**Background**

A small camera-hire firm films runners, cyclists and slow cars from close to the ground. Carried cameras shake and cannot keep up. The firm needs a radio-controlled camera car with a three-axis gimbal. A two-person film-rigging workshop will build 12 a year. It cannot pay for moulds or dies, and it has no welder.

**Goals**

- Carry a camera with lens of up to 1 kg. The body is 128 mm wide and has a 1/4-20 UNC tripod thread.
- Hold the lens, when level, no higher than 420 mm above the ground.
- Pan without end, roll 40° each way, and tilt from 40° down to 80° up.
- Reach 50 km/h on a level road, and climb a 1 in 4 bank of wet grass.
- Turn between walls 3.5 m apart.
- Cross cable covers 35 mm high at walking pace.
- Keep the shake of a gravel track out of the picture.
- Film for 30 minutes on one charge, at 25 km/h on average.

**Constraints**

- Ready to film, with the wheels straight, at most 950 mm long, 550 mm wide and 550 mm high.
- At most 18 kg with camera and batteries, so that one person can lift it.
- No single battery above 100 Wh, as crews fly with them.
- Wheels fit the 24 mm hexagon of 1/5-scale cars, so that spares can be bought anywhere.
- Wet roads, wet grass and dust, at 0 to 35 °C.
- Anyone standing beside the car can cut the drive without tools. The drive also shuts off if the radio signal is lost.
- Parts and bought units cost at most 6,000 euros a car, without the camera.

## Design

## What the brief loads onto the car

I size the drive for the full 18 kg, or 177 N.

- **Bank:** slope and rolling take about 0.29 of the weight. That is 51 N, or 4.5 N m at 88 mm tyre radius.
- **50 km/h:** about 23 N of air drag and 5 N of rolling, or 2.5 N m at the wheels.
- **Hard braking or cornering:** 0.8 g, the limit of grip.

| Choice | Taken | Alternative, and why it loses |
|---|---|---|
| Drive | All four wheels | Rear wheels only: with 57% of the weight on them, the bank asks for a grip of 0.53; four wheels need 0.30 |
| Battery | Two packs of 74 Wh in series | One pack of 148 Wh breaks the 100 Wh limit; one of 74 Wh, four fifths used, gives 118 W for half an hour, while 15 N on gravel at 6.9 m/s and 70% efficiency need about 148 W |
| Camera head | Upright, its column behind the camera | Hung from a portal: the posts enter the picture as the head pans |
| Shake | Sprung wheels and a damped head | Gimbal alone: it corrects angles, not the car's rise and fall |
| Nylon pieces | Sintered | Moulded: 39 different pieces would need moulds for 12 cars a year |

## Up the bank and up to speed

One 800 rpm/V motor on 29.6 V turns at 23,700 rpm. A 13:50 spur pair and 12:40 bevels reduce this by 12.82, to 1,850 rpm at the wheels. That is 61 km/h unloaded. The bank needs 0.35 N m at the motor and 50 km/h needs 0.2 N m, against 1.0 N m rated.

Three differentials let the wheels turn at their own speeds in bends. At the motor's 1.9 N m peak each half shaft carries 6.1 N m. Its 6 mm neck then sees 16 × 6,100 / (π × 6³) = 144 MPa, which suits hardened 42CrMo4, as that yields in shear at about 500 MPa. Wishbones, shafts and upper links are all 144 mm long, so nothing plunges as a wheel rises.

## Keeping gravel out of the picture

Each spring has a rate of 2.0 N/mm and is compressed by 32 mm, which gives 64 N. Through the wishbones the four carry 132 N, or 13.4 kg: the car without its wheels. The wheels move 34 mm up and 54 mm down in front, and 47 mm up and 33 mm down behind. Six 1.5 mm holes in each piston, with 200 cSt oil, give about 0.6 of critical damping.

The chassis is a 4 mm plate. Taken without its braces, at three times the 66 N on each axle, the 60 mm wide neck 46 mm from the axle sees 3 × 66 × 46 / 160 = 57 MPa.

Eight silicone dampers between two plates carry the head. Slack wire ropes hold it if a damper pulls out. The isolator adds only 25 mm between deck and gimbal foot, which keeps the lens at 372 mm.

## A head that looks all round

Pan comes first, then roll, then tilt. Column, controller and video transmitter turn with the pan, so they stay behind the lens. An 18-way slip ring makes the pan endless. Leads pass through 12 mm hollow motor shafts with their plugs on.

The three axes have like direct-drive motors: 0.25 N m rated, 0.48 N m peak.

- **Tilt and roll:** a 1 kg camera 10 mm out of balance needs 0.10 N m. It slides about 8 mm fore and aft, 8 mm across and 9 mm up and down to find its balance.
- **Pan:** the axis stands 37 mm behind the other two, under the head's centre of mass. A 2.2 kg head 10 mm off it needs 0.05 N m on the bank and 0.17 N m in hard braking.
- **Bearings:** braking puts about 2.2 N m on the pan motor. Its two 6802 bearings, 15 mm apart, take 150 N each.

Pins in notches stop roll and tilt 3° beyond their working range, so that the leads cannot wind up. There being no welder, the tubes of pan arm, column and yoke are bedded in nylon sockets with epoxy and bolted.

## Turning in 3.5 m

The servo swings 25° each way. This turns the inner wheel by about 30° and the outer by 23°. The outer kingpin then runs on a radius of 552 / sin 23° = 1,413 mm, and the tyre's edge on 1,475 mm.

The kingpins lean back 10°, which gives 15.5 mm of trail. In a hard bend the front wheels ask for 88 N × 0.8 × 15.5 mm = 1.1 N m, against the servo's 1.5 N m rated. A sprung cam in the right bellcrank yields to knocks at about 1.7 N m, an estimate still to be tested.

## Power and the stop plug

The packs feed a waterproof 160 A controller through a 150 A slow fuse and a loop plug that hangs outside the left guard. Pulling the plug cuts drive, steering and video. The gimbal has its own 22.2 V, 0.35 Ah pack, so drive current does not disturb it. The receiver sets the throttle to neutral when the signal is lost.

At neutral the speed controller's drag brake slows the motor. On air drag and rolling alone the car would coast 18 × 13.9² / (2 × 23) × ln(1 + 23 / 5) = 130 m from 50 km/h. This brake does not hold a standing car on a slope, so two rubber wheel chocks go out with each car, for its downhill wheels. They are bought, and the model does not include them.

## Twelve a year without moulds

| Pieces | Material | Process, and what it asks of the shape |
|---|---|---|
| Gearboxes, wishbones, rims, housings, guards | PA12 | Sintered; undercuts are free, bearing seats and pin bores are machined |
| Chassis, deck, towers, gimbal plates | 6061-T6 | Laser-cut flat, then drilled or tapped |
| Motor mount | 6061-T6 | Bearing seat and motor pilot bored in one set-up, so that the gears mesh |
| Shock bodies, hex hubs, wheel nuts, motor bases | 6061-T6 | Turned from bar |
| Gimbal tubes | 6063-T6 | Sawn and drilled; the cross tube's slots are milled |
| Spur gear and pinion | 16MnCr5 | Turned, hobbed, case-hardened |
| Output and pinion cups, axles, dogbones | 42CrMo4 | Turned; cups are hardened, dogbones from ball to ball |
| Pistons, shaft guides, saver sleeve | Acetal | Turned |

Bevel gears, bearings, tyres, ball links, dampers, the drive motor, the gimbal motors' stators and magnets, radios and batteries are bought.

## Building it and getting back in

1. Build, fill and close the differentials; shim those of the axles into their gearboxes.
2. Complete each axle as a module with its arms, shocks and bumper.
3. Screw front axle, centre drive and rear axle to the chassis, with the shafts between them.
4. Add steering, electronics, wheels, deck and isolator.
5. Build the head from pan to tilt, threading the looms; balance the camera.
6. Slide in the drive packs from the sides, under the deck.

The packs come out the same way with the head in place. Toe and camber are set on turnbuckles without taking them off.

## Check

| Target | Verdict |
|---|---|
| 1 kg camera, tripod thread | Met; 160 mm clear between the side plates |
| Level lens at most 420 mm high | Met, 372 mm; tilted fully up, its front stands near 430 mm |
| Pan, roll, tilt | Met: endless, 45° each way, 45° down to 90° up |
| 50 km/h | To be tested; 61 km/h unloaded |
| Wet grass, 1 in 4 | Torque is ample; grip to be tested, and below 0.30 the tyres need deeper lugs |
| 3.5 m turn | Met, 2.95 m |
| 35 mm cable covers | To be tested; 40 mm clear under the bumpers at rest, but the soft springs can use up the 5 mm to spare, so the preload collars must first go 3.5 mm down, which lifts the car about 7 mm |
| Gravel | To be tested, once the isolator's natural frequency is worked out from the dampers' stiffness |
| 30 minutes | To be tested; the gimbal pack allows about 12 W on average, and the gimbal's draw is still to be added up |
| Size | Met, 834 × 497 × 491 mm |
| 18 kg | 15.5 kg estimated; to be weighed |
| 100 Wh a battery | Met, 74 Wh |
| 24 mm hexagon | Met, hex hub 24 mm across flats |
| Wet and dust | To be tested; speed controller, receiver and servo are waterproof, the gimbal is only shielded from splashes and needs a rain cover, which is not in the model yet |
| 0 to 35 °C | Not shown; motor heat at 35 °C and battery capacity at 0 °C have to be worked out |
| Drive cut-off | Met by loop plug and failsafe; stopping distance from 50 km/h to be tested |
| 12 a year, no moulds or welding | Met |
| 6,000 euros | Not costed; sintered nylon, laser-cut plates and bought gears serve it, but the parts list must be priced before release |

These weak spots stay open:

- The rear bumper touches flat ground about 7 mm, and the low chassis about 5 mm, before the rear shocks reach their bump rubbers. These must grow from 9.5 to at least 14 mm, plus their squeeze.
- The gimbal motors sit in closed housings. At rated current each makes 0.7² × 16 = 7.8 W, so the controller holds each to 0.7 A after 2 s, and to less from 70 °C in its winding. A hot motor then has less torque. If a heat sum for 35 °C leaves less than the 0.10 N m for tilt and roll or the 0.17 N m for pan, the nylon housings must give way to finned aluminium ones.
- With the loop plug out nothing brakes the car: it rolls on until it is held or chocked. The firm has yet to say whether it wants a brake that closes without power; that would go on the centre drive.

design.py (build123d, millimetres) builds the pieces and their assembly, and ends with product, the parts list, where each made piece names the folder of its shop programs. Part 1 of 5:

FILE: design.py
"""Radio-controlled 1/5 camera car: four-wheel drive through three differentials, a damped deck and a three-axis gimbal.

The car drives toward -y and its left is +x. An axle module has its origin in its differential and its bumper toward -y.
"""

from collections import defaultdict
from functools import cache
from math import acos, asin, atan, atan2, cos, degrees, hypot, pi, radians, sin, sqrt, tan

from build123d import *


X, Y, Z = Vector(1, 0, 0), Vector(0, 1, 0), Vector(0, 0, 1)
CUT, KEEP = Mode.SUBTRACT, Mode.INTERSECT
SIDES = (1, -1)

# ---------------------------------------------------------------- sizes: screws
PITCH = {2.5: 0.45, 3: 0.5, 4: 0.7, 5: 0.8}
CLEAR = {2.5: 2.9, 3: 3.4, 4: 4.5, 5: 5.3}
PILOT = {2.5: 2.0, 3: 2.4, 4: 3.2}  # for thread-forming screws in nylon
SUNK = {3: 6.8, 4: 9.0}  # countersinks for ISO 10642 heads
FIT, SEAT_PRESS, PIN_PRESS = 0.3, 0.08, 0.03  # play of sintered sockets; interference of bearings in nylon, and of pins in metal
EDGE_BREAK = 0.3  # the chamfer on the cut edges of chassis and deck, which are drawn square
SHIM_T, THIN_SHIM_T = 0.3, 0.2  # nominal: shims are chosen at assembly, to set mesh and end play
BEARINGS = {"6902": (15, 19.2, 28, 7), "6901": (12, 15.8, 24, 6), "6900": (10, 13.8, 22, 6), "6802": (15, 17.9, 24, 5), "688": (8, 10.6, 16, 5)}  # bore, inner ring, outside, width
LID_SEAL_T, LID_GAP, LID_COLLAR, LID_EAR = 1.5, 1, 5, 8  # collars round a lid's screws let its foam gasket be squeezed by a third

# ---------------------------------------------------------------- sizes: chassis
WHEELBASE, TRACK, AXLE_Z = 552, 424, 88
CHASSIS_Z, CHASSIS_T = 42, 4
FLOOR_Z = CHASSIS_Z + CHASSIS_T
BASE = FLOOR_Z - AXLE_Z  # the chassis' top face, from an axle
CHASSIS_EDGE = [(30, -322, 6), (30, -230, 10), (58, -208, 20), (114, -162, 25), (114, 208, 14), (30, 232, 8), (30, 322, 6)]
GUARD_X, GUARD_W, GUARD_H, GUARD_LENGTH, GUARD_Y = 108.5, 10, 18, 340, 26
GUARD_SCREWS = (-160, -55, 55, 160)
PACK, PACK_AT, PACK_LIFT = (52, 165, 44), (75, 118), 5
STRAP_Y, STRAP_W, STRAP_T = 45, 20, 1.2
PACK_SOCKET, BALANCE_SOCKET = (0, 72, 24, 11), (17, -8, 10, 16)  # 200 A socket and the charger's socket in a pack's top: middle, then size
PLUG_IN, PLUG_OUT, PLUG_PITCH, MAIN_LEAD = 8, 12, 12, 6.5  # the main leads are 8 AWG in silicone
FUSE, FUSE_AT, FUSE_SCREWS = (22, 60, 22), (88, -20), 20
CONVERTER, CONVERTER_AT, CONVERTER_SCREWS = (26, 40, 16), (26, 62), 14
TRAY_SCREWS = [(-35, -20), (-35, 20)]
ESC, ESC_AT, ESC_SCREWS = (56, 70, 46), (74, -117), (20, 26)
PHASE_X, PHASE_Z = (-12, 0, 12), 20
RADIO_BOX, RADIO_AT, RADIO_SCREWS = (48, 60, 26), (-76, -22), (19, 25)
RADIO_NOTCH, WIRE_PITCH = -12, 1.2  # six wires leave side by side under the gasket

# ---------------------------------------------------------------- sizes: differentials and shafts
DIFF_D, DIFF_BORE, DIFF_ROOM, DIFF_FACE, DIFF_HUB, DIFF_END = 45, 33, 14, 18, 19, 26
DIFF_SEAT, JOURNAL_D = DIFF_END + SHIM_T, BEARINGS["6902"][0] + 0.01  # the journals are k5: the inner rings turn under the load
DIFF_PCD, GASKET_T, SEAL_D, SEAL_DEPTH = 39, 0.5, 10.5, 1.6
CROSS_PIN_D, CROSS_PIN_LENGTH, CROSS_SLOT = 4, 37, (40, 3.2)
CROSS_FLATS = (3.1, 16.2)  # across, and where they begin: they key the pins in the slots
CROSS_SLOT_Z, CROSS_SLOT_R = -2.5, 1.55
SHANK_D, DRIVE_PIN_D, DRIVE_PIN_HOLE, DRIVE_PIN_Z = 8, 2.5, 2.53, 11.9  # the pin slips in by hand, and the side gear's pocket traps it
SPIDER_MODULE, SIDE_TEETH, PLANET_TEETH = 1.5, 16, 10
BEVEL_MODULE, RING_TEETH, BEVEL_TEETH = 1.75, 40, 12
SPUR_MODULE, SPUR_TEETH, PINION_TEETH, SPUR_SHIFT, BACKLASH = 1.5, 50, 13, 0.3, 0.1
SPUR_FROM, SPUR_HOLES = 8, (57, 7, 8)  # lightening holes: circle, diameter, count
PINION_W, PINION_LENGTH, PINION_HUB, PINION_SCREW_Z = 11, 20, 16, 16
WHEEL_TURN = 360 * SPUR_TEETH / PINION_TEETH * RING_TEETH / BEVEL_TEETH  # degrees of the motor
CENTRES = SPUR_MODULE * (SPUR_TEETH + PINION_TEETH) / 2
BALL_D, BALL_FLAT, BONE_D, BONE_FILLET, BONE_PIN_D, BONE_PIN_LENGTH = 16, 7, 8, 2.5, 5, 24
BONE_NECK, AXLE_SLOT = (6, 14), 9.5  # neck (diameter, end) and deep slots let the outer joint bend 38 degrees: full lock at full droop
CUP_D, CUP_BORE, CUP_MOUTH, CUP_FLOOR, CUP_SLOT, CUP_SLOT_R, CUP_CORNER = 23, 16.25, 6.5, 8.2, 5.2, 1.5, 0.8
BUFFER = (10, 3)  # an O-ring in each cup of the centre shafts takes up their end play
BUFFER_SEAT = CUP_FLOOR - BUFFER[1] / 2
JOINT_X = 44  # ball centres of the output cups
REACH = 144  # dogbones, wishbones and upper links are equally long, so that nothing plunges
NOSE_JOINT = WHEELBASE / 2 - JOINT_X - REACH
NOSE_BEARINGS, NOSE_END, NOSE_PIN_Y = (37.5, 56), 62, 71
MOTOR_D, MOTOR_LENGTH, MOTOR_ANGLE, MOTOR_PCD, MOTOR_SHAFT, MOTOR_FLAT = 57, 114, 45, 30, 8, 3.5
MOTOR_AT = (CENTRES * cos(radians(MOTOR_ANGLE)), CENTRES * sin(radians(MOTOR_ANGLE)))
CARRIER_T, CARRIER_W, CARRIER_TOP, CARRIER_FOOT, HOOD_SCREW_X = 10, 22, 44, 14, -10
CARRIER_SEAT = DIFF_END - DIFF_HUB + 0.2  # the centre differential may float so far each way: its pinion is wider than the spur gear
MOUNT_LOBE, MOUNT_PILOT, MOUNT_SINK = 24, 16, (7.5, 4.2)

# ---------------------------------------------------------------- sizes: gearbox and suspension
DRUM_R, DRUM_W, ROOM_R, BOX_W, BOX_Y = 41, 22, 37.5, 26.5, 38
COVER_SCREWS = [(x * 25.5, z * 20) for x in SIDES for z in SIDES]
BOX_BOSSES = {1: 12, -1: 10}  # the screw bosses' length on the bulkhead and on the cover, where the heads seat on their ends
BOX_FOOT = (21.5, 24)
DOWEL_D, DOWEL_LENGTH, DOWEL_SLIP, BOX_DOWELS = 3, 12, 0.02, (22.7, -33)  # they hold the two halves of the bearing seats in line
HINGE_X, HINGE_Z, HINGE_PIN_D, HUB_PIN_D, HUB_PIN_LENGTH = 34, -34, 6, 5, 45
HUB_GROOVE = (4, 0.8)  # for DIN 6799 4
BRACE_T, BRACE_W, BRACE_H, BRACE_SOCKET, BRACE_SCREW_X, BUMPER_SCREW_X = 8, 43, 16, 5, 12, 25
ARM_T, ARM_W, FORK_W, LUG_W = 14, 37.7, 20, 11
KINGPIN_X = JOINT_X + REACH
CASTER = 10  # the kingpins lean back, which gives 15 mm of trail
LEAN = Rot(-CASTER, 0, 0)
LOCK_STOPS, STOP_REACH, BLOCK_FACE = (33, -25), 17, -6.2  # just past the inner and the outer wheel's lock, the knuckle meets the caster block's face
HUB_PIN = (HINGE_X - JOINT_X, HINGE_Z)  # from the kingpin
LINK_X, LINK_Y, LINK_Z = 30, 8, 34
HUB_BALL_X = LINK_X - JOINT_X
TOWER_T, UPSTAND_W, UPSTAND_TOP, UPSTAND_END = 6, 16, 58, 26
TOWER_SCREWS, STRUT_SCREWS, LOOP_SCREWS, TOP_SCREWS = (9, 50), (26, 48), (20, 63), (8, 20)
TOWER_BOLTS, TOWER_LEG_W, TOWER_EAR_END = (36, 20), 11, 18  # through bolts at the foot of each leg take the pull of the shocks
SHOCK_TOP = {"front": (46, 88), "rear": (54, 102)}
SHOCK_Y, SHOCK_ARM = -27, 84
STAY_X, STAY_T, STAY_EYE, STAY_FOOT = -19.5, 7, (20, 46), 172  # chassis brace
SWAY_D, SWAY_Y, SWAY_Z, SWAY_BEND, SWAY_KNEE, SWAY_RADIUS, SWAY_SCREWS = 3, -56, 0, 32.5, -40, 8, (24.5, -7.5)
SWAY_LINK, SWAY_POCKET = (22, -24), 14  # the drop link's place from the hinge, and the length of its pocket in the wishbone
SWAY_TWIST = 24  # with one wheel at full bump and the other at full droop
POST_X, BODY_POST_Y, BODY_POST_TOP, WING_POST_Y, WING_POST_TOP = 50, 35, 102, -164, 118
SKID_FOOT, SKID_TOP, SKID_T, BAR_W, HOOP_TOP = (-49, -48), (-106, 20), 4, 86, 53

# ---------------------------------------------------------------- sizes: shocks, along the shock from its top eye
SHOCK_D, SHOCK_BORE, SHOCK_MOUTH, SHOCK_FLOOR, SHOCK_END, SHOCK_THREAD_END = 32, 26, 14, 70, 82, 58
GLAND_D, GLAND_BORE, GLAND_FROM, GLAND_END, FINE = 16, 9.4, 74, 84, 1  # FINE: the pitch of the shock's threads
GLAND_FLOOR, GLAND_LEAD, SHAFT_LEAD, LEAD_ANGLE = 72, 1.8, 0.8, 18  # gland and shaft have lead-ins for the O-rings, at the angle of ISO 3601-2
SEAL_ROOM, GUIDE_LENGTH = 2.2, 2.8  # a guide follows each O-ring, so that both lie in the plain bore
SHAFT_D, SHAFT_SHOULDER, SHAFT_LENGTH, PISTON_T, PISTON_HOLES = 6, 30, 67, 3, (17, 1.5, 6)
PISTON_PLAY = 0.2  # on the diameter: the acetal grows more than the body as the oil warms
SPRING_D, SPRING_WIRE, SPRING_FITTED, SPRING_FREE, SPRING_COILS, SPRING_SEAT = 40, 2.8, 64, 96, 6, 34
BUMP_D, BUMP_RUBBER, EYE_W, STANDOFF_D = 14, 9.5, 12, 8
ROD_END_W, ROD_END_REACH, TURNBUCKLE_LENGTH, TURNBUCKLE_THREAD, TURNBUCKLE_HEX = 10, 28, 118, 22, (7, 16)
DROP_END_W, DROP_END_REACH, DROP_STUD, LINK_STUD = 7, 15, 20, 40
ROD_BALLS = {5: (11, 6, ROD_END_W, 4.1), 3: (7, 4.2, DROP_END_W, 3.1)}  # by the rod's thread: ball, neck, width, bore
ROD_EYES = {5: (15, 5, 9, ROD_END_REACH, 10.5), 3: (10, 3.6, 6, DROP_END_REACH, 6.5)}  # eye, its width, socket, reach, the thread's floor; the M5 tilts 30 degrees

# ---------------------------------------------------------------- sizes: steering
STEER_ARM = (-8, 36)  # from the kingpin, for Ackermann steering
CRANK_X, CRANK_Y, CRANK_ARM, CRANK_TAIL, CRANK_POST_D = 40, 88, 36, 24, 7
CRANK_PLAY = (0.2, 0.8)  # below and above the cranks, which grow more than their steel posts when warm
CROSS_LINK_Z, CROSS_LINK_T, BALL_SEAT = -30, 5, 6.5
BUSH_D, BUSH_LENGTH, BUSH_FLANGE = 6, 5.4, (9, 0.6)
HORN, HORN_Z, SERVO_AT, SERVO_SWING = 28, 21, (-42, 151), 25
SERVO_CASE, SERVO_OUT, SERVO_HOLES, SERVO_LUG_Z = (30, 66, 54), 17, (8.5, 37), 42
SAVER_SPRING, SAVER_FREE, SAVER_COILS = (23, 2.8, 26), 37, 4  # outside, wire, fitted length: 210 N, so that the greased cam lifts at about 1.7 N m; the nut sets it
SAVER_D, CAM_ANGLE, SAVER_HUB, CRANK_D = 22, 30, (16, 38), 20  # the arm's hub (diameter, top) reaches as far above its ball as below
SAVER_SEAT, SAVER_JOURNAL, SAVER_THREAD, SAVER_FLANGE = 13, 12, 43, (16, 2)  # the sleeve: in the crank, in the arm, where M12 x 1 begins, its foot
SAVER_WASHER, SAVER_NUT = (13, 24, 2.5), (18, 6)

# ---------------------------------------------------------------- sizes: wheels, from the tyre's middle plane
TYRE_D, TREAD_REPEATS, SPOKES, BEAD_SCREWS, RING_T = 176, 12, 6, 10, 3.5
OUTER_RING, INNER_RING = (48, 53, 59), (53, 57, 63)  # radii: inside, screws, outside
OUTER_FACE, INNER_FACE, OUTER_BEAD, INNER_BEAD = 33, -31.5, 56.5, 60.5
BEAD_ROOM = 2.4  # the rings squeeze the 3 mm beads by a fifth, and so drive the tyre
HEX_AF, HEX_FROM, HEX_TO, HEX_PIN_X, WEB_T = 24, 28, 39, 34.5, 6  # 24 mm wheel hex of 1/5 cars; along the axle from the kingpin
AXLE_D, AXLE_END, AXLE_PITCH, HUB_BEARINGS = 12, 55, 1.25, (12.5, 22)
NUT_AF, NUT_D, NUT_FLANGE, NUT_H = 21, 26, 2.5, 10
TREAD = [  # lugs of one repeat: along the tread, across it
    [(0, 3), (12, 14), (9.5, 16), (0, 12), (-9.5, 16), (-12, 14)],
    [(23, 4), (31, 10.5), (23, 16.5), (15, 10.5)],
    [(0, 18), (6.5, 22), (4.5, 27), (6, 38), (-6, 38), (-4.5, 27), (-6.5, 22)],
    [(23, 23), (29.5, 20.5), (27.5, 28), (29, 38), (17, 38), (18.5, 28), (16.5, 20.5)],
]
LUG_ROOTS, LUG_DRAFT = (79.5, 71.5), 12  # the radii that lugs rise from: on the crown, on the shoulder
TREAD_STUD = (11.5, 4.5, 3.5)  # the small diamonds on the middle line: place, half length, half width

# ---------------------------------------------------------------- sizes: deck and isolator
DECK_Z, DECK_T, DECK_W, DECK_FRONT, DECK_REAR = 162, 6, 160, -181, 202
DECK_POSTS = [(s * x, y) for s in SIDES for x, y in ((72, -66), (72, 20), (36, 185))]
DECK_POST_D, POST_THREAD = 12, 13
PAN_Y = 20
PLATE, PLATE_T, DAMPER_GAP = (120, 200), 3, 16
DAMPERS = [(i * 46, j * 71) for i in (-1, 0, 1) for j in (-1, 0, 1) if i or j]
DAMPER_D, DAMPER_NECK, DAMPER_LIP = 17, 9, 13
PLATE_SCREWS = [(i * 25, j * 90) for i in SIDES for j in SIDES]
TIE_HOLES, TIE_D, TIE_STOP = [(i * 53, j * 92) for i in SIDES for j in SIDES], 3.5, (1.5, 6, 4)  # the swaged stops: rope, outside, length
TIE_SLACK, TIE_TAIL = 3, 1  # the lower stops hang so far under the deck, so that the upper plate floats on its dampers alone; the rope's end below them
PAD_AT = [(i * 40, j * 43) for i in SIDES for j in SIDES]
PAD_D, PAD_T, PAD_FITTED, PAD_SLEEVE, PAD_BORE = 22, 3, 2.6, 6, 4.2  # sleeves take the screws' pull and set the pads' squeeze
UPPER_Z = DECK_Z + DECK_T + PLATE_T + DAMPER_GAP
FOOT_Z = UPPER_Z + PLATE_T + PAD_FITTED
PAD_STACK = PLATE_T + 3 * PAD_FITTED
FOOT_W, FOOT_FRONT, FOOT_REAR, FOOT_CORNER = 110, -86, 96, 20
GIMBAL_PACK, GIMBAL_PACK_AT, PACK_PAD_T = (70, 30, 16), (14, 73), 0.5
PACK_LEAD_HOLE, GROMMET = (-6, 35), (5, 8, 11)  # bore, groove, lips

# ---------------------------------------------------------------- sizes: gimbal, from the crossing of its axes
PAN_ANGLE, GIMBAL_Z, PAN_SETBACK = 40, 364, 37  # the pan axis lies behind the other two, under the head's centre of mass
CAN_D, CAN_FLOOR, CAN_SEAT, CAN_BORE, CAN_SEAM = 54, 7, 49.4, 50.4, (12.6, 0.6, 0.4)  # the pan housing's seam: place, width, depth
BELL_D, BELL_BORE, BELL_FROM, BELL_ROOF, BELL_FACE = 49, 47, 5.5, 21.5, 26
BOSS_D, BOSS_END, FLANGE_T, STACK_FROM, STACK_TO, STATOR_D = 27, 20, 5, 7, 19, 42
HOLLOW_D, HOLLOW_BORE, HOLLOW_MOUTH, BASE_PCD, ENCODER_D = 15, 12, 13, 36, 28  # the leads pass the shaft with their plugs, a micro HDMI too
HUB_D, HUB_LIP, SPIGOT_R = 36, 33, (HOLLOW_D - 0.1) / 2  # the shaft's flange takes the screws and the pressed bell; its spigot centres the next link
BELL_PRESS, CLIP_GROOVE, HOLLOW_END = 0.08, (14.3, 1.1), -3.7  # the groove of DIN 471 for 15 mm
WAVE_ROOM, WAVE_HEIGHT = 0.6, 0.8  # a wave washer between circlip and bearing preloads the pair
ROLL_RANGE, TILT_RANGE, OVERRUN = (-45, 45), (-45, 90), 3  # the hard stops lie so many degrees outside the controller's ranges
STOP_R, STOP_OUT, ROLL_STOP, TILT_STOP = 26.5, 4, -55, 22.5  # a pin stands so far into a notch in the housing's rim, at these angles
LEAD_HOLE, LEAD_WAY = (18, 4), (16, 8)  # radius and diameter, in a motor's base and in what lies behind it
BASE_COUNTERBORE = (6.2, 3.5)  # diameter, depth: in the roll and tilt housings, for screws that end inside the motor's base, clear of its winding
BELL_SCREWS = [(i * 12, j * 5) for i in SIDES for j in SIDES]
SLIP_SCREWS = (9.5, 3)  # radius, count
SLIP_D, SLIP_LENGTH, SLIP_ROTOR, SLIP_WAY = 12.5, 25, (6, 11), 20  # capsule; its rotor's diameter and top; room in the deck
DRIVE_RING, DRIVE_RING_Z = (5.8, 12.4, 3), 7.5  # foam between rotor and shaft turns the rotor and lets it float
TUBE, TUBE_WALL, ARM_H, ACCESS_D = 20, 1.5, 25, 6.2
PAN_ARM_Z = FOOT_Z + PLATE_T + CAN_FLOOR + BELL_FACE - GIMBAL_Z
PAN_ARM_FRONT, COLUMN_Y, COLUMN_TOP = PAN_SETBACK - 16, 113, -30
ARM_BOLTS, COLUMN_BOLTS = (95, 113), (-100, -88, -53, -38)
ROLL_Y, BEAM_T, BEAM_H = 96, 6, 40
TILT_X, CRADLE_X, SIDE_T = -75, 89, 4
YOKE_X = {"right": -93, "left": 109}
YOKE_FRONT = {"right": 29, "left": 10}
YOKE_END, CORNER_BOLTS, CORNER_SCREW_Z, PIVOT_BOLT = 84, (64, 78), 15, (19, -4)
TILT_BOLTS = [(-5, 34), (5, 44)]  # across the tube, along it
PIVOT_WAY, PIVOT_SLIT = (4, 3, 6), 2.2  # the leads are laid into their hole (place, diameter) through a slit
BAND_W, BAND_T, BAND_LEAD = 2.5, 1, (13.6, 9)  # a cable tie round the top of the column clamp holds the transmitter's lead there
CROSS_TUBE, CROSS_SCREWS, SIDE_DROP = (-10, -46), 5, 70
RAIL, RAIL_Y, RAIL_SCREWS, RAIL_SLIDE = (36, 70, 6), 2, 10, 8  # it slides so far each way along the cross tube, to balance the roll
LENS_X, TRIPOD_Y, SENSOR_X, SENSOR = 24, 19, 61, (30, 16, 5)
BOARD, BOARD_HOLES, CASE_Z, CASE_Y, CASE_DEPTH = 60, 26, -20, 129, 32  # deep enough for the plugs and the bends of their leads
CASE_OUTLETS = {"loom": (2.5, 3.4), "video": (-12, 2), "receiver": (22, 2)}  # place and diameter: all leads leave downward, under the gasket
CASE_SCREWS = [(i * x, z) for i in SIDES for x, z in ((16, -28), (19, 0))]
SENDER, SENDER_Z, SENDER_SCREWS, ANTENNA_X, ANTENNA_Z = (78, 18, 48), 54, (30, 16), 55, -16


# ---------------------------------------------------------------- features
def outline(points, plane=Plane.XY):
    """A closed figure through corners (u, v); a third number rounds that corner."""
    with BuildSketch(plane) as figure:
        Polygon(*[p[:2] for p in points], align=None)
        for u, v, *radius in points:
            if radius:
                fillet(figure.vertices().sort_by_distance((u, v, 0))[0], radius[0])
    return figure.sketch


def both(points):
    """A half outline, followed by its mirror image about the v axis."""
    return [*points, *[(-u, *rest) for u, *rest in reversed(points) if u]]


def section(points):
    """The half section (radius, z) of a piece that is round about z."""
    return outline(points, Plane.XZ)


def prism(points, axis, start, end, mode=Mode.ADD):
    """Extrudes an outline in (y, z), (x, z) or (x, y) along the axis "x", "y" or "z"."""
    plane, way = {"x": (Plane.YZ, X), "y": (Plane.XZ, Y), "z": (Plane.XY, Z)}[axis]
    extrude(outline(points, Plane(way * start, plane.x_dir, plane.z_dir)), end - start, dir=way, mode=mode)


def block(xs, ys, zs, r=0, axis="z", mode=Mode.ADD):
    """A box between two values on each axis, its edges along that axis rounded."""
    us, vs, span = {"x": (ys, zs, xs), "y": (xs, zs, ys), "z": (xs, ys, zs)}[axis]
    corners = [(us[0], vs[0]), (us[1], vs[0]), (us[1], vs[1]), (us[0], vs[1])]
    prism([(*c, r) if r else c for c in corners], axis, min(span), max(span), mode)


def span(size, middle=0):
    return middle - size / 2, middle + size / 2


def boss(at, way, d, length, mode=Mode.ADD):
    with Locations(Plane(at, z_dir=way)):
        Cylinder(d / 2, length, align=(Align.CENTER, Align.CENTER, Align.MIN), mode=mode)


def hole(at, way, d, depth):
    boss(at, way, d, depth, CUT)


def mouth(at, way, d, size):
    """A lead-in chamfer or countersink on a hole of diameter d."""
    with Locations(Plane(at, z_dir=way)):
        Cone(d / 2 + size, d / 2, size, align=(Align.CENTER, Align.CENTER, Align.MIN), mode=CUT)


def sunk_hole(at, way, thread, depth):
    hole(at, way, CLEAR[thread], depth)
    mouth(at, way, CLEAR[thread], (SUNK[thread] - CLEAR[thread]) / 2)


def strut(start, end, d):
    boss(start, Vector(end) - Vector(start), d, (Vector(end) - Vector(start)).length)


def bent_bar(points, d, radius):
    """Sweeps a round bar through corners that are bent to a radius."""
    with BuildLine() as path:
        FilletPolyline(*points, radius=radius)
    with BuildSketch(Plane(points[0], z_dir=Vector(points[1]) - Vector(points[0]))) as round_section:
        Circle(d / 2)
    sweep(round_section.sketch, path.line)


def circle_of(radius, count, start=0):
    return [(radius * cos(radians(start + k * 360 / count)), radius * sin(radians(start + k * 360 / count))) for k in range(count)]


def hexagon(af, start=0):
    return circle_of(af / sqrt(3), 6, start)


def flank(teeth, module, radius, shift, pressure):
    """Half the angle of a tooth gap at a radius, for involute teeth."""
    involute = lambda a: tan(a) - a
    alpha = radians(pressure)
    at = acos(min(1, teeth * module / 2 * cos(alpha) / radius))
    return (pi / 2 - 2 * shift * tan(alpha) + BACKLASH / module) / teeth - involute(alpha) + involute(at)


def spur_teeth(teeth, shift, start, end):
    """Cuts involute gaps, the first on +x."""
    pitch = teeth * SPUR_MODULE / 2
    root, top = pitch + (shift - 1.25) * SPUR_MODULE, pitch + (shift + 1.1) * SPUR_MODULE
    low = max(root + 0.45, pitch * cos(radians(20)))
    radii = [low + (top - low) * f for f in (0, 0.2, 0.45, 0.7, 1)]
    side = [(r * cos(a := flank(teeth, SPUR_MODULE, r, shift, 20)), r * sin(a)) for r in radii]
    with BuildSketch(Plane.XY.offset(start)) as gap:
        with BuildLine():
            for s in SIDES:
                Spline(*[(u, s * v) for u, v in side])
                Polyline((side[0][0], s * side[0][1]), (root + 0.25, s * (side[0][1] - 0.1)), (root, s * (side[0][1] - 0.45)), (root, 0))
            Polyline(side[-1], (top + 1, 0), (side[-1][0], -side[-1][1]))
        make_face()
    cutter = extrude(gap.sketch, end - start, mode=Mode.PRIVATE)
    with PolarLocations(0, teeth):
        add(cutter, mode=CUT)


def bevel_rim(module, teeth, mate, face):
    """The toothed rim of a bevel gear whose apex is the origin: inner root, inner tip, outer tip, outer root."""
    cone, reach = atan(teeth / mate), module * hypot(teeth, mate) / 2
    corners = [(reach - face, -1.5), (reach - face, 0.9), (reach, 0.9), (reach, -1.5)]
    return [(r * sin(cone) + h * module * r / reach * cos(cone), r * cos(cone) - h * module * r / reach * sin(cone)) for r, h in corners]


def bevel_teeth(module, teeth, mate, face):
    """Cuts straight bevel gaps of 25 degrees pressure angle, the first on +x."""
    cone, reach = atan(teeth / mate), module * hypot(teeth, mate) / 2
    back, virtual = reach * tan(cone), teeth / cos(cone)
    side = [(r * cos(a := flank(virtual, module, r, 0, 25)) - back, r * sin(a)) for r in (back + h * module for h in (-1.15, 0, 1.1))]
    way = Vector(sin(cone), 0, cos(cone))
    ends = []
    for f in ((reach - face - 0.3) / reach, (reach + 0.3) / reach):
        with BuildSketch(Plane(way * reach * f, x_dir=(cos(cone), 0, -sin(cone)), z_dir=way)) as gap:
            with BuildLine():
                for s in SIDES:
                    ThreePointArc(*[(u * f, s * v * f) for u, v in side])
                Line(*[(side[0][0] * f, s * side[0][1] * f) for s in SIDES])
                Polyline((side[2][0] * f, side[2][1] * f), (1.6 * module * f, 0), (side[2][0] * f, -side[2][1] * f))
            make_face()
        ends.append(gap.sketch)
    cutter = loft(ends, ruled=True, mode=Mode.PRIVATE)
    with PolarLocations(0, teeth):
        add(cutter, mode=CUT)


def cup_slots(centre, way, depth=CUP_FLOOR):
    """The two slots of a drive cup for the dogbone's pin, which lies along x."""
    end, out, r = centre - way * depth, centre + way * (CUP_MOUTH + 1), CUP_SLOT / 2
    prism([(-r, out), (-r, end, CUP_SLOT_R), (r, end, CUP_SLOT_R), (r, out)], "x", -CUP_D, CUP_D, CUT)


def cup_section(centre, way):
    """A drive cup round the ball centre, from its outside over the mouth to its floor."""
    r, bore, lip = CUP_D / 2, CUP_BORE / 2, centre + way * CUP_MOUTH
    return [(r, lip - way * 0.5), (r - 0.5, lip), (bore + 1, lip), (bore, lip - way), (bore, centre - way * CUP_FLOOR, CUP_CORNER)]


# ---------------------------------------------------------------- standard parts
@cache
def make_screw(head, d, length):
    """Hexagon socket screws: "button" ISO 7380, "cap" ISO 4762, "sunk" ISO 10642, "set" ISO 4026."""
    r, tip = d / 2, 0.12 * d
    heads = {"button": [(r, 0), (0.95 * d, 0), (0.95 * d, 0.08 * d), (0.8 * d, 0.33 * d), (0.42 * d, 0.55 * d)],
             "cap": [(r, 0), (0.75 * d + 0.5, 0), (0.75 * d + 0.5, 0.9 * d), (0.65 * d + 0.5, d)],
             "sunk": [(r, -0.62 * d), (1.12 * d, 0)], "set": [(r, 0)]}[head]
    top = heads[-1][1]
    with BuildPart() as screw:
        revolve(section([(0, -length), (r - tip, -length), (r, tip - length), *heads, (0, top)]), Axis.Z)
        prism(hexagon({"cap": 0.8, "set": 0.5}.get(head, 0.62) * d), "z", top - 0.4 * d, top, CUT)
    return screw.part


@cache
def make_lock_nut(d):
    af, body, height = {3: (5.5, 2.4, 4), 4: (7, 3.2, 5), 5: (8, 4.7, 6.2)}[d]
    with BuildPart() as nut:
        prism(hexagon(af), "z", 0, body)
        revolve(section([(0, body), (0.47 * af, body), (0.4 * af, height), (0, height)]), Axis.Z)
        hole((0, 0, 0), Z, d, height)
    return nut.part


def make_turned(profile):
    """A piece that is round about z, from its half section."""
    with BuildPart() as piece:
        revolve(section(profile), Axis.Z)
    return piece.part


@cache
def make_ring(bore, outside, thickness):
    """Washers, shims, pads and the fitted shape of a coil spring."""
    with BuildPart() as ring:
        with BuildSketch():
            Circle(outside / 2)
            Circle(bore / 2, mode=CUT)
        extrude(amount=thickness)
    return ring.part


@cache
def make_pin(d, length):
    with BuildPart() as pin:
        Cylinder(d / 2, length, align=(Align.CENTER, Align.CENTER, Align.MIN))
        chamfer(pin.edges().filter_by(GeomType.CIRCLE), d / 10)
    return pin.part


def make_stud(d, length):
    with BuildPart() as stud:
        boss((0, 0, 0), -Z, d, length)
    return stud.part


def make_o_ring(bore, cord):
    with BuildPart() as ring:
        Torus((bore + cord) / 2, cord / 2)
    return ring.part


def make_clip(groove, outside, thickness, gap):
    with BuildPart() as clip:
        add(make_ring(groove, outside, thickness))
        block((0, outside), span(gap), (0, thickness), mode=CUT)
    return clip.part


def make_inner_ring(size):
    bore, ring, _, width = BEARINGS[size]
    r = bore / 2
    return make_turned([(r, 0.3), (r + 0.3, 0), (ring / 2, 0), (ring / 2, width), (r + 0.3, width), (r, width - 0.3)])


def make_outer_ring(size):
    _, ring, outside, width = BEARINGS[size]
    r, inside = outside / 2, ring / 2 + 0.05
    side = [(inside, 0.3), (r - 1.5, 0.3), (r - 1.5, 0), (r - 0.3, 0), (r, 0.3)]
    return make_turned([*side, *[(u, width - v) for u, v in reversed(side)]])


def make_rod_end(d):
    """Nylon ball link, its socket toward +x."""
    ball, (eye, width, socket, reach, floor) = ROD_BALLS[d][0], ROD_EYES[d]
    r = socket / 2
    with BuildPart() as end:
        Cylinder(eye / 2, width)
        revolve(outline([(ball / 2 + 0.5, 0), (ball / 2 + 0.5, width / 2 - 0.1), (floor + 1.5, r), (reach - 0.5, r), (reach, r - 0.5), (reach, 0)]), Axis.X)
        Sphere(ball / 2 + 0.05, mode=CUT)
        hole((reach, 0, 0), -X, d, reach - floor)
    return end.part


def make_rod_ball(d):
    outside, neck, width, bore = ROD_BALLS[d]
    with BuildPart() as ball:
        Sphere(outside / 2)
        Cylinder(neck / 2, width)
        Cylinder(outside, width, mode=KEEP)
        Hole(bore / 2)
    return ball.part


def make_thin_nut(d, af, height):
    with BuildPart() as nut:
        prism(hexagon(af), "z", 0, height)
        revolve(section([(d / 2, 0), (af / 2, 0), (af / 2 + 2, 1.15), (af / 2 + 2, height - 1.15), (af / 2, height), (d / 2, height)]), Axis.Z, mode=KEEP)
    return nut.part


# ---------------------------------------------------------------- differentials and shafts
def hub_section(way):
    """The bearing hub of a differential, from its outer face to the room inside, with the seat of the O-ring."""
    points = [(9, DIFF_FACE), (9, DIFF_HUB), (JOURNAL_D / 2, DIFF_HUB), (JOURNAL_D / 2, DIFF_END - 0.5), (7, DIFF_END), (SHANK_D / 2, DIFF_END),
              (SHANK_D / 2, DIFF_ROOM + SEAL_DEPTH), (SEAL_D / 2, DIFF_ROOM + SEAL_DEPTH), (SEAL_D / 2, DIFF_ROOM)]
    return [(r, way * z) for r, z in points]


DIFF_MOUTH = DIFF_ROOM - GASKET_T
DIFF_SCREWS = circle_of(DIFF_PCD / 2, 4, 45)
DIFF_CUP = [(DIFF_D / 2 - 1, -DIFF_FACE), *hub_section(-1), (DIFF_BORE / 2, -DIFF_ROOM), (DIFF_BORE / 2, DIFF_MOUTH),
            (DIFF_D / 2 - 0.3, DIFF_MOUTH), (DIFF_D / 2, DIFF_MOUTH - 0.3), (DIFF_D / 2, 1 - DIFF_FACE)]
LID_PILOT = DIFF_D / 2 + 0.05
SPUR_R = SPUR_MODULE * (SPUR_TEETH / 2 + 1 - SPUR_SHIFT)
SPUR_BLANK = [(SPUR_R, SPUR_FROM), (SPUR_R, DIFF_FACE), *hub_section(1), (LID_PILOT, DIFF_ROOM), (LID_PILOT, SPUR_FROM + 0.5), (LID_PILOT + 0.5, SPUR_FROM)]
PINION_R = SPUR_MODULE * (PINION_TEETH / 2 + 1 + SPUR_SHIFT)
PINION_BLANK = [(MOTOR_SHAFT / 2, 0), (PINION_R, 0), (PINION_R, PINION_W), (PINION_HUB / 2, PINION_W), (PINION_HUB / 2, PINION_LENGTH - 0.5),
                (PINION_HUB / 2 - 0.5, PINION_LENGTH), (MOTOR_SHAFT / 2, PINION_LENGTH)]
SHANK_R = SHANK_D / 2 - 0.025
OUTPUT_CUP = [(0, 7.5), (SHANK_R - 0.5, 7.5), (SHANK_R, 8), (SHANK_R, DIFF_END + 0.2), (9, DIFF_END + 0.2), (CUP_D / 2, DIFF_END + 2.7),
              *cup_section(JOINT_X, 1), (0, JOINT_X - CUP_FLOOR)]
PINION_CUP = [(5, NOSE_END + 0.1), (6.8, NOSE_END + 0.1), (6.8, NOSE_END + 1), (9, NOSE_END + 1), (9, NOSE_PIN_Y + 3.5), (CUP_D / 2, NOSE_PIN_Y + 6),
              *cup_section(NOSE_JOINT, 1), (5, NOSE_JOINT - CUP_FLOOR)]
AXLE_THREAD = (HEX_TO + 4, AXLE_END)
AXLE = [(0, CUP_FLOOR), *reversed(cup_section(0, -1)), (CUP_D / 2, HUB_BEARINGS[0] - 1), (CUP_D / 2 - 0.5, HUB_BEARINGS[0] - 0.5), (7.75, HUB_BEARINGS[0] - 0.5),
        (7.75, HUB_BEARINGS[0]), (AXLE_D / 2, HUB_BEARINGS[0]), (AXLE_D / 2, AXLE_END - 0.8), (AXLE_D / 2 - 0.8, AXLE_END), (0, AXLE_END)]


def make_differential_cup():
    with BuildPart() as cup:
        revolve(section(DIFF_CUP), Axis.Z)
        for size in (CROSS_SLOT, CROSS_SLOT[::-1]):
            block(span(size[0]), span(size[1]), (CROSS_SLOT_Z, DIFF_MOUTH), CROSS_SLOT_R, mode=CUT)
        for x, y in DIFF_SCREWS:
            hole((x, y, DIFF_MOUTH), -Z, 3, 11)
    return cup.part


def make_gasket():
    with BuildPart() as gasket:
        add(make_ring(DIFF_BORE, DIFF_D, GASKET_T))
        with Locations(*DIFF_SCREWS):
            Hole(1.5)
    return gasket.part


def make_spur_gear():
    with BuildPart() as spur:
        revolve(section(SPUR_BLANK), Axis.Z)
        with PolarLocations(SPUR_HOLES[0] / 2, SPUR_HOLES[2]):
            Hole(SPUR_HOLES[1] / 2)
        for x, y in DIFF_SCREWS:
            sunk_hole((x, y, DIFF_FACE), -Z, 3, 4)
        spur_teeth(SPUR_TEETH, -SPUR_SHIFT, SPUR_FROM, DIFF_FACE)
    return spur.part


def make_motor_pinion():
    with BuildPart() as pinion:
        revolve(section(PINION_BLANK), Axis.Z)
        hole((0, 0, PINION_SCREW_Z), X, 4, PINION_HUB)
        spur_teeth(PINION_TEETH, SPUR_SHIFT, 0, PINION_W)
    return pinion.part


def make_ring_gear():
    """The lid of an axle differential. Bevel gears come hardened and lapped, as matched sets."""
    rim = bevel_rim(BEVEL_MODULE, RING_TEETH, BEVEL_TEETH, 10)
    with BuildPart() as gear:
        revolve(section([*rim, (rim[3][0], DIFF_FACE), *hub_section(1), (LID_PILOT, DIFF_ROOM), (LID_PILOT, rim[0][1])]), Axis.Z)
        for x, y in DIFF_SCREWS:
            sunk_hole((x, y, DIFF_FACE), -Z, 3, 4)
        bevel_teeth(BEVEL_MODULE, RING_TEETH, BEVEL_TEETH, 10)
    return gear.part


def make_bevel_pinion():
    rim, seat, end = bevel_rim(BEVEL_MODULE, BEVEL_TEETH, RING_TEETH, 10), NOSE_BEARINGS[0] - THIN_SHIM_T, NOSE_JOINT - CUP_FLOOR
    with BuildPart() as pinion:
        revolve(section([(0, rim[0][1]), *rim, (6.8, seat - 0.6), (6.8, seat), (5, seat), (5, end - 0.5), (4.5, end), (0, end)]), Axis.Z)
        across = Vector(*circle_of(1, 1, 180 / BEVEL_TEETH)[0])
        hole(Z * NOSE_PIN_Y - across * 6, across, 3, 12)
        bevel_teeth(BEVEL_MODULE, BEVEL_TEETH, RING_TEETH, 10)
    return pinion.part


def make_side_gear():
    rim, back = bevel_rim(SPIDER_MODULE, SIDE_TEETH, PLANET_TEETH, 4.5), DIFF_ROOM - 0.6
    with BuildPart() as gear:
        revolve(section([(SHANK_D / 2, rim[0][1]), *rim, (9, 10.2), (9, back), (SHANK_D / 2, back)]), Axis.Z)
        block(span(12.6), span(DRIVE_PIN_D + 0.1), (DRIVE_PIN_Z - 1.4, back), mode=CUT)
        bevel_teeth(SPIDER_MODULE, SIDE_TEETH, PLANET_TEETH, 4.5)
    return gear.part


def make_planet_gear():
    rim = bevel_rim(SPIDER_MODULE, PLANET_TEETH, SIDE_TEETH, 4.5)
    with BuildPart() as gear:
        revolve(section([(2.02, rim[0][1]), *rim, (rim[3][0], DIFF_BORE / 2), (2.02, DIFF_BORE / 2)]), Axis.Z)
        Sphere(DIFF_BORE / 2 - 0.15, mode=KEEP)
        bevel_teeth(SPIDER_MODULE, PLANET_TEETH, SIDE_TEETH, 4.5)
    return gear.part


def make_cross_pin():
    with BuildPart() as pin:
        boss((-CROSS_PIN_LENGTH / 2, 0, 0), X, CROSS_PIN_D, CROSS_PIN_LENGTH)
        block(span(CROSS_PIN_D + 0.1), span(CROSS_PIN_D), (0, CROSS_PIN_D), mode=CUT)
        with GridLocations(2 * CROSS_FLATS[1] + CROSS_PIN_D, CROSS_FLATS[0] + CROSS_PIN_D, 2, 2):
            Box(CROSS_PIN_D, CROSS_PIN_D, CROSS_PIN_D, mode=CUT)
    return pin.part


def make_output_cup():
    with BuildPart() as cup:
        revolve(section(OUTPUT_CUP), Axis.Z)
        cup_slots(JOINT_X, 1)
        hole((-SHANK_D / 2, 0, DRIVE_PIN_Z), X, DRIVE_PIN_HOLE, SHANK_D)
    return cup.part


def make_pinion_cup():
    with BuildPart() as cup:
        revolve(section(PINION_CUP), Axis.Z)
        cup_slots(NOSE_JOINT, 1)
        hole((-CUP_D / 2, 0, NOSE_PIN_Y), X, 3 - PIN_PRESS, CUP_D)
    return cup.part


def make_axle():
    with BuildPart() as axle:
        revolve(section(AXLE), Axis.Z)
        cup_slots(0, -1, AXLE_SLOT)
        hole((-AXLE_D / 2, 0, HEX_PIN_X), X, 4, AXLE_D)
    return axle.part


BONE_SHANK = BONE_NECK[1] + sqrt(BONE_FILLET**2 - (BONE_FILLET - (BONE_D - BONE_NECK[0]) / 2) ** 2)  # where the neck has run out


def make_dogbone():
    with BuildPart() as bone:
        neck, end = BONE_NECK[0] / 2, BONE_NECK[1]
        with BuildSketch(Plane.XZ):
            with BuildLine():
                Polyline((neck, end), (neck, 0), (0, 0), (0, REACH), (neck, REACH), (neck, REACH - end))
                TangentArc((neck, REACH - end), (BONE_D / 2, REACH - BONE_SHANK), tangent=(0, -1))
                Line((BONE_D / 2, REACH - BONE_SHANK), (BONE_D / 2, BONE_SHANK))
                TangentArc((neck, end), (BONE_D / 2, BONE_SHANK), tangent=(0, 1))
            make_face()
        revolve(axis=Axis.Z)
        with Locations((0, 0, 0), (0, 0, REACH)):
            Sphere(BALL_D / 2)
        fillet([edge for edge in bone.edges().filter_by(GeomType.CIRCLE) if abs(edge.radius - neck) < 0.01 and abs(edge.arc_center.Z - REACH / 2) > REACH / 2 - BALL_D / 2], BONE_FILLET)
        block(span(2 * BALL_D), span(2 * BALL_D), (-BALL_FLAT, REACH + BALL_FLAT), mode=KEEP)
        for z in (0, REACH):
            hole((-BALL_D, 0, z), X, BONE_PIN_D - PIN_PRESS, 2 * BALL_D)
    return bone.part


BOOT_GRIP = 7.5  # stretched over the shank
BOOT_BORE = [(BOOT_GRIP / 2, 32), (BOOT_GRIP / 2, 28), (10.5, 10), (13.4, 7), (13.6, -1)]


def make_boot():
    """Grips the dogbone; its skirt swings over the output cup, about the ball centre."""
    folds = [(15, -1), (15.5, 2), (14.9, 4.5), (15.2, 7.5), (12.3, 11), (14, 13.5), (10.4, 16.5), (12, 19), (8.4, 22), (10, 24.5), (6, 28.5), (5.5, 32)]
    with BuildPart() as boot:
        revolve(section(BOOT_BORE + folds), Axis.Z)
    return boot.part


# ---------------------------------------------------------------- centre drive
CARRIER = [(CARRIER_W, BASE), (CARRIER_W, CARRIER_TOP, 3), (-CARRIER_W, CARRIER_TOP, 3), (-CARRIER_W, BASE)]
HOOD = (-43.5, 51)  # the sides of the gear cover, which the motor mount closes in front
MOUNT = [(HOOD[1], BASE), (HOOD[1], MOTOR_AT[1] - MOUNT_LOBE, 20), (MOTOR_AT[0] + MOUNT_LOBE, MOTOR_AT[1] - 12, 20),
         (MOTOR_AT[0] + MOUNT_LOBE, MOTOR_AT[1] + MOUNT_LOBE, 20), (14, MOTOR_AT[1] + MOUNT_LOBE, 10), (4, CARRIER_TOP, 6), (HOOD[0], CARRIER_TOP, 26), (HOOD[0], BASE)]
MOTOR_SCREWS = circle_of(MOTOR_PCD / 2, 6, 90 - MOTOR_ANGLE)
MOUNT_SCREWS = [(MOTOR_AT[0] + x, MOTOR_AT[1] + y) for x, y in circle_of(MOTOR_PCD / 2, 6, MOTOR_ANGLE - 90)[:4]]  # the four that a key reaches past the spur gear


def carrier_seat(pilot, side):
    """Bearing seat and screw holes of both centre carriers, whose face toward the gears is z = 0."""
    hole((0, 0, 0), Z, BEARINGS["6902"][2], CARRIER_SEAT)
    mouth((0, 0, 0), Z, BEARINGS["6902"][2], 0.3)
    hole((0, 0, 0), Z, CUP_D + 2, CARRIER_T)
    for s in SIDES:
        hole((s * CARRIER_FOOT, BASE, CARRIER_T / 2), Y, pilot, 14)
    hole((side * HOOD_SCREW_X, CARRIER_TOP, CARRIER_T / 2), -Y, pilot, 13)


def make_motor_mount():
    with BuildPart() as mount:
        prism(MOUNT, "z", 0, CARRIER_T)
        carrier_seat(4, 1)
        hole((*MOTOR_AT, 0), Z, MOUNT_PILOT, CARRIER_T)
        for x, y in MOUNT_SCREWS:
            hole((x, y, 0), Z, CLEAR[4], CARRIER_T)
            hole((x, y, 0), Z, *MOUNT_SINK)
    return mount.part


def make_centre_carrier():
    with BuildPart() as carrier:
        prism(CARRIER, "z", 0, CARRIER_T)
        carrier_seat(PILOT[4], -1)
        for low, high in ((-25, -18), (18, 28)):
            block(span(34), (low, high), (3, CARRIER_T), 2, mode=CUT)
    return carrier.part


def make_gear_cover():
    """Ties the two carriers together and keeps fingers and leads out of the gears."""
    out = DIFF_HUB + CARRIER_T
    with BuildPart() as cover:
        prism([(HOOD[0], BASE + FIT), (HOOD[0], 47, 36), (14, 47, 6), (22, 51, 6), (HOOD[1], 51, 16), (HOOD[1], BASE + FIT)], "y", 0.3 - DIFF_HUB, 6)
        block((-20, 0), (-out, out), (CARRIER_TOP, CARRIER_TOP + 3), 4)
        prism([(HOOD[0] + 2.5, BASE), (HOOD[0] + 2.5, 44, 34), (15, 44, 6), (23, 48.5, 6), (HOOD[1] - 2.5, 48.5, 13.5), (HOOD[1] - 2.5, BASE)], "y", -DIFF_HUB, 3.5, CUT)
        block(span(DIFF_D + 3), (0, 7), (2 * BASE, DIFF_D / 2 + 1.5), 22, "y", CUT)
        for s in SIDES:
            hole((HOOD_SCREW_X, s * (out - CARRIER_T / 2), CARRIER_TOP), Z, CLEAR[4], 3)
    return cover.part


def make_drive_motor():
    """Finned can with its face on z = 0; six M4 on a 30 mm circle."""
    r, fins = MOTOR_D / 2, []
    for z in range(-12, -MOTOR_LENGTH + 12, -5):
        fins += [(r, z), (r - 2.5, z), (r - 2.5, z - 2.5), (r, z - 2.5)]
    with BuildPart() as motor:
        revolve(section([(4.05, 2), (MOUNT_PILOT / 2 - 0.05, 2), (MOUNT_PILOT / 2 - 0.05, 0), (r - 1, 0), (r, -1), *fins, (r, 2 - MOTOR_LENGTH), (r - 2, -MOTOR_LENGTH),
                         (12, -MOTOR_LENGTH), (11, -2 - MOTOR_LENGTH), (0, -2 - MOTOR_LENGTH), (0, -110), (4.05, -110), (4.05, -100), (14.5, -100), (14.5, -14), (4.05, -14)]), Axis.Z)
        for x, y in MOTOR_SCREWS:
            hole((x, y, 0), -Z, 4, 9)
    return motor.part


def make_drive_rotor():
    with BuildPart() as rotor:
        revolve(section([(0, -109.9), (4, -109.9), (4, -99.9), (14, -99.9), (14, -14.1), (4, -14.1), (4, 30), (3.5, 30.5), (0, 30.5)]), Axis.Z)
        block((MOTOR_FLAT, 5), span(MOTOR_SHAFT), (12, 31), mode=CUT)
    return rotor.part


# ---------------------------------------------------------------- gearboxes
DOWEL_HOLES, DOWEL_DEPTH = {1: DOWEL_D - SEAT_PRESS, -1: DOWEL_D + DOWEL_SLIP}, DOWEL_LENGTH / 2 + 1  # tight in the bulkhead, sliding in the cover
SWAY_BLOCK = (SWAY_SCREWS[1] - 5, SWAY_Z + 5)


def gearbox_half(way):
    """Drum, bearing bosses, flange and foot of the half that lies toward way along y."""
    boss((-DRUM_W, 0, 0), X, 2 * DRUM_R, 2 * DRUM_W)
    boss((-DIFF_SEAT - 2.2, 0, 0), X, 36, 2 * DIFF_SEAT + 4.4)
    block(span(2 * BOX_W), span(2 * BOX_Y), (BASE, -27), 2)
    block(span(2 * BOX_W), span(24), (BASE, 20))
    for x, z in COVER_SCREWS:
        boss((x, 0, z), way * Y, 9, BOX_BOSSES[way])
    block(span(80), (0, -way * 50), span(100), mode=CUT)

def gearbox_room(way):
    hole((-DIFF_HUB, 0, 0), X, 2 * ROOM_R, 2 * DIFF_HUB)
    hole((-DIFF_SEAT, 0, 0), X, BEARINGS["6902"][2], 2 * DIFF_SEAT)
    hole((-BOX_Y, 0, 0), X, CUP_D + 2, 2 * BOX_Y)
    for s in SIDES:
        hole((s * BOX_FOOT[0], way * BOX_FOOT[1], BASE), Z, PILOT[4], 13)
        hole((s * BRACE_SCREW_X, way * BOX_Y, HINGE_Z), -way * Y, PILOT[4], 13)
        hole((s * BOX_DOWELS[0], 0, BOX_DOWELS[1]), way * Y, DOWEL_HOLES[way], DOWEL_DEPTH)


def make_bulkhead():
    with BuildPart() as bulkhead:
        gearbox_half(1)
        boss((0, 30, 0), Y, 30, NOSE_END - 30)
        block(span(2 * UPSTAND_W), (TOWER_T / 2, UPSTAND_END), (28, UPSTAND_TOP))
        for s in SIDES:
            (low, high), tip = span(TOWER_LEG_W, TOWER_BOLTS[1]), s * (TOWER_BOLTS[0] + TOWER_LEG_W / 2)
            prism([(s * DRUM_W, low), (tip, low, 5.4), (tip, high, 5.4), (s * DRUM_W, high)], "y", TOWER_T / 2, TOWER_EAR_END)
            hole((s * TOWER_BOLTS[0], 0, TOWER_BOLTS[1]), Y, CLEAR[4], TOWER_EAR_END)
        gearbox_room(1)
        hole((0, 25, 0), Y, 25, NOSE_BEARINGS[0] - 25)
        hole((0, 25, 0), Y, 19, NOSE_END)
        hole((0, 25, 0), Y, BEARINGS["6900"][2] - SEAT_PRESS, NOSE_BEARINGS[0] + 6 - 25)
        hole((0, NOSE_BEARINGS[1], 0), Y, BEARINGS["6900"][2] - SEAT_PRESS, 6)
        mouth((0, NOSE_END, 0), -Y, BEARINGS["6900"][2], 0.4)
        for x, z in COVER_SCREWS:
            hole((x, 0, z), Y, PILOT[4], 12)
        for s in SIDES:
            hole((s * TOWER_SCREWS[0], TOWER_T / 2, TOWER_SCREWS[1]), Y, PILOT[4], 11.5)
            hole((s * TOP_SCREWS[0], TOP_SCREWS[1], UPSTAND_TOP), -Z, PILOT[4], 11)
        hole((-UPSTAND_W, *STAY_EYE), X, PILOT[4], 14)
    return bulkhead.part


def make_gearbox_cover():
    with BuildPart() as cover:
        gearbox_half(-1)
        for s in SIDES:
            block((s * 14, s * 29.5), (SWAY_Y, -17), SWAY_BLOCK, 2, "y")
        gearbox_room(-1)
        for x, z in COVER_SCREWS:
            hole((x, 0, z), -Y, CLEAR[4], 12)
            hole((x, -BOX_BOSSES[-1], z), -Y, 8.2, 40)
        for s in SIDES:
            hole((s * SWAY_SCREWS[0], SWAY_Y, SWAY_SCREWS[1]), Y, PILOT[3], 10)
        hole((-40, SWAY_Y, SWAY_Z), X, SWAY_D + 0.1, 80)
    return cover.part


def make_bar_clamp():
    with BuildPart() as clamp:
        block(span(59), (SWAY_Y - 4, SWAY_Y), SWAY_BLOCK, 3, "y")
        hole((-40, SWAY_Y, SWAY_Z), X, SWAY_D + 0.1, 80)
        for s in SIDES:
            hole((s * SWAY_SCREWS[0], SWAY_Y, SWAY_SCREWS[1]), -Y, CLEAR[3], 4)
    return clamp.part


SWAY_EYE = Vector(HINGE_X + SWAY_LINK[0], SWAY_LINK[1], SWAY_Z)
SWAY_PATH = both([(SWAY_EYE.X, SWAY_EYE.Y + DROP_END_W / 2 + 2, SWAY_Z), (SWAY_EYE.X, SWAY_KNEE, SWAY_Z), (SWAY_BEND, SWAY_Y, SWAY_Z)])


def make_anti_roll_bar():
    with BuildPart() as bar:
        bent_bar(SWAY_PATH, SWAY_D, SWAY_RADIUS)
    return bar.part


PIN_BRACE = both([(BRACE_W, -BRACE_H / 2, 7), (BRACE_W, BRACE_H / 2, 7), (19, BRACE_H / 2, 4), (16, BRACE_H / 2 - 2, 4)])


def make_pin_brace():
    """Its face z = 0 lies on the gearbox."""
    with BuildPart() as brace:
        prism(PIN_BRACE, "z", 0, BRACE_T)
        for s in SIDES:
            hole((s * HINGE_X, 0, 0), Z, HINGE_PIN_D, BRACE_SOCKET)
            sunk_hole((s * BRACE_SCREW_X, 0, BRACE_T), -Z, 4, BRACE_T)
            hole((s * BUMPER_SCREW_X, 0, 0), Z, 4, BRACE_T)
    return brace.part


def tower_holes(end):
    """Centres by diameter: those of 4 mm are tapped; the shock has a spare place lower down."""
    x, z = SHOCK_TOP[end]
    half = {CLEAR[4]: [TOWER_SCREWS, TOWER_BOLTS, STRUT_SCREWS, LOOP_SCREWS], 4: [(LINK_X, LINK_Z)], CLEAR[5]: [(x, z), (x - 7, z - 10)]}
    return {d: [(s * u, v) for s in SIDES for u, v in places] for d, places in half.items()}


def make_tower(end):
    x, z = SHOCK_TOP[end]
    (inner, outer), foot = span(TOWER_LEG_W, TOWER_BOLTS[0]), TOWER_BOLTS[1] - TOWER_LEG_W / 2
    leg = [(inner, 26, 1), (inner, foot, 5.4), (outer, foot, 5.4), (outer, LINK_Z, 20)]
    horn = [(37, 58, 20), (x + 13, z + 3, 8), (x - 2, z + 12, 8), (12, 66, 10), (0, 60)]
    with BuildPart() as tower:
        prism(both([(DRUM_W + 0.5, DRUM_R + 0.5, 1), (DRUM_W + 0.5, 26, 2), *leg, *horn]), "z", 0, TOWER_T)
        for d, places in tower_holes(end).items():
            with Locations(*places):
                Hole(d / 2)
    return tower.part


def make_chassis_brace():
    (y, z), foot = STAY_EYE, STAY_FOOT
    with BuildPart() as brace:
        prism([(y - 7, z - 6, 4), (y - 6, z + 8, 4), (y + 44, z + 2, 40), (foot + 5, BASE + 14, 4), (foot + 5, BASE), (foot - 16, BASE), (y + 40, z - 18, 40)], "x", *span(STAY_T, STAY_X))
        for x in span(STAY_T, STAY_X):
            prism([(y + 12, z + 2), (y + 42, z - 2), (foot - 10, BASE + 19), (foot - 14, BASE + 4), (y + 42, z - 15), (y + 12, z - 7)], "x", x - 2, x + 2, CUT)
        boss((STAY_X, foot, BASE), Z, 11, 14)
        hole((STAY_X, foot, BASE), Z, PILOT[4], 13)
        hole((STAY_X - STAY_T, y, z), X, CLEAR[4], 2 * STAY_T)
    return brace.part


# ---------------------------------------------------------------- wishbones and hubs
def make_wishbone():
    """From the inner hinge along x; turned over, it serves the other side."""
    waist = [(133, FORK_W, 6), (123, 12, 8), (88, 25, 30)]  # the bead ring passes here at full lock and bump
    t, plan = ARM_T / 2, [(-7, -ARM_W), (97, -ARM_W, 12), (122, -FORK_W, 12), (REACH + 6, -FORK_W), (REACH + 6, FORK_W), *waist, (16, ARM_W, 20), (-7, ARM_W)]
    pocket = span(ROD_END_W, SHOCK_Y)
    with BuildPart() as arm:
        prism(plan, "z", -t, t)
        prism([(-7, -t, 6.9), (108, -t), (124, -6), (REACH + 6, -6, 5.9), (REACH + 6, 6, 5.9), (124, 6), (108, t), (-7, t, 6.9)], "y", -ARM_W, ARM_W, KEEP)
        prism([(-8, -19), (12, -15, 5), (12, 17, 5), (-8, 21)], "z", -t, t, CUT)
        block((REACH - 13, REACH + 12), span(2 * (LUG_W + FIT)), (-t, t), 2, mode=CUT)
        block((SHOCK_ARM - 16, SHOCK_ARM + 10), pocket, (-t, t), 2, mode=CUT)
        block(span(SWAY_POCKET, SWAY_LINK[0]), span(DROP_END_W, SWAY_LINK[1]), (-t, t), 1, mode=CUT)
        for window in ([(19, -9, 3), (48, 6, 3), (19, 28, 3)], [(35, -31, 3), (62, -31, 3), (56, 2, 3), (35, -12, 3)], [(34, 26, 2), (56, 10, 3), (78, 17, 2)], [(65, 4, 3), (68, -11, 3), (116, -9, 3), (116, 2, 3), (90, 12, 5)]):
            prism(window, "z", -t, t, CUT)
        hole((0, -ARM_W, 0), Y, HINGE_PIN_D + 0.1, 2 * ARM_W)
        hole((REACH, -FORK_W, 0), Y, HUB_PIN_D + 0.1, 2 * FORK_W)
        hole((SHOCK_ARM, -ARM_W, 0), Y, CLEAR[4] - 0.4, 6)
        hole((SHOCK_ARM, pocket[1], 0), Y, PILOT[4], 13)
        hole((SWAY_LINK[0], -ARM_W, 0), Y, CLEAR[3] - 0.3, ARM_W + SWAY_LINK[1])
        hole((*SWAY_LINK, 0), Y, PILOT[3], 12.5)
    return arm.part


HUB_CLIP = FORK_W + FIT


def make_hub_pin():
    """From its middle; an E-clip at each end keeps it in the fork."""
    with BuildPart() as pin:
        Cylinder(HUB_PIN_D / 2, HUB_PIN_LENGTH)
        chamfer(pin.edges().filter_by(GeomType.CIRCLE), 0.4)
        with Locations((0, 0, HUB_CLIP), (0, 0, -HUB_CLIP - HUB_GROOVE[1])):
            add(make_ring(HUB_GROOVE[0], HUB_PIN_D + 1, HUB_GROOVE[1]), mode=CUT)
    return pin.part


def hub_barrel():
    boss((3, 0, 0), X, 32, HEX_FROM - 3)


def hub_bores():
    hole((-20, 0, 0), X, CUP_D + 2.5, HUB_BEARINGS[0] + 20)
    hole((0, 0, 0), X, 21, HEX_FROM)
    for x in HUB_BEARINGS:
        hole((x, 0, 0), X, BEARINGS["6901"][2] - SEAT_PRESS, 6)
    mouth((HEX_FROM, 0, 0), -X, BEARINGS["6901"][2], 0.4)


def hub_lugs():
    """The lug in the wishbone's fork and the ear of the upper link."""
    (x, z), ear = HUB_PIN, LINK_Y - ROD_END_W / 2
    with BuildPart() as lugs:
        prism([(x - 6, z - 6.5, 5.9), (x + 6, z - 6.5, 5.9), (x + 6, -21), (x - 4.5, -21), (x - 6, z + 3)], "y", -LUG_W, LUG_W)
        prism([(HUB_BALL_X - 0.5, 21), (HUB_BALL_X + 8, 21), (HUB_BALL_X + 6, LINK_Z + 6, 5.5), (HUB_BALL_X - 6, LINK_Z + 6, 5.5), (HUB_BALL_X - 6, 29, 4)], "y", ear - 11, ear)
        hole((x, -LUG_W, z), Y, HUB_PIN_D + 0.1, 2 * LUG_W)
        hole((HUB_BALL_X, ear, LINK_Z), -Y, PILOT[4], 11)
    return lugs.part
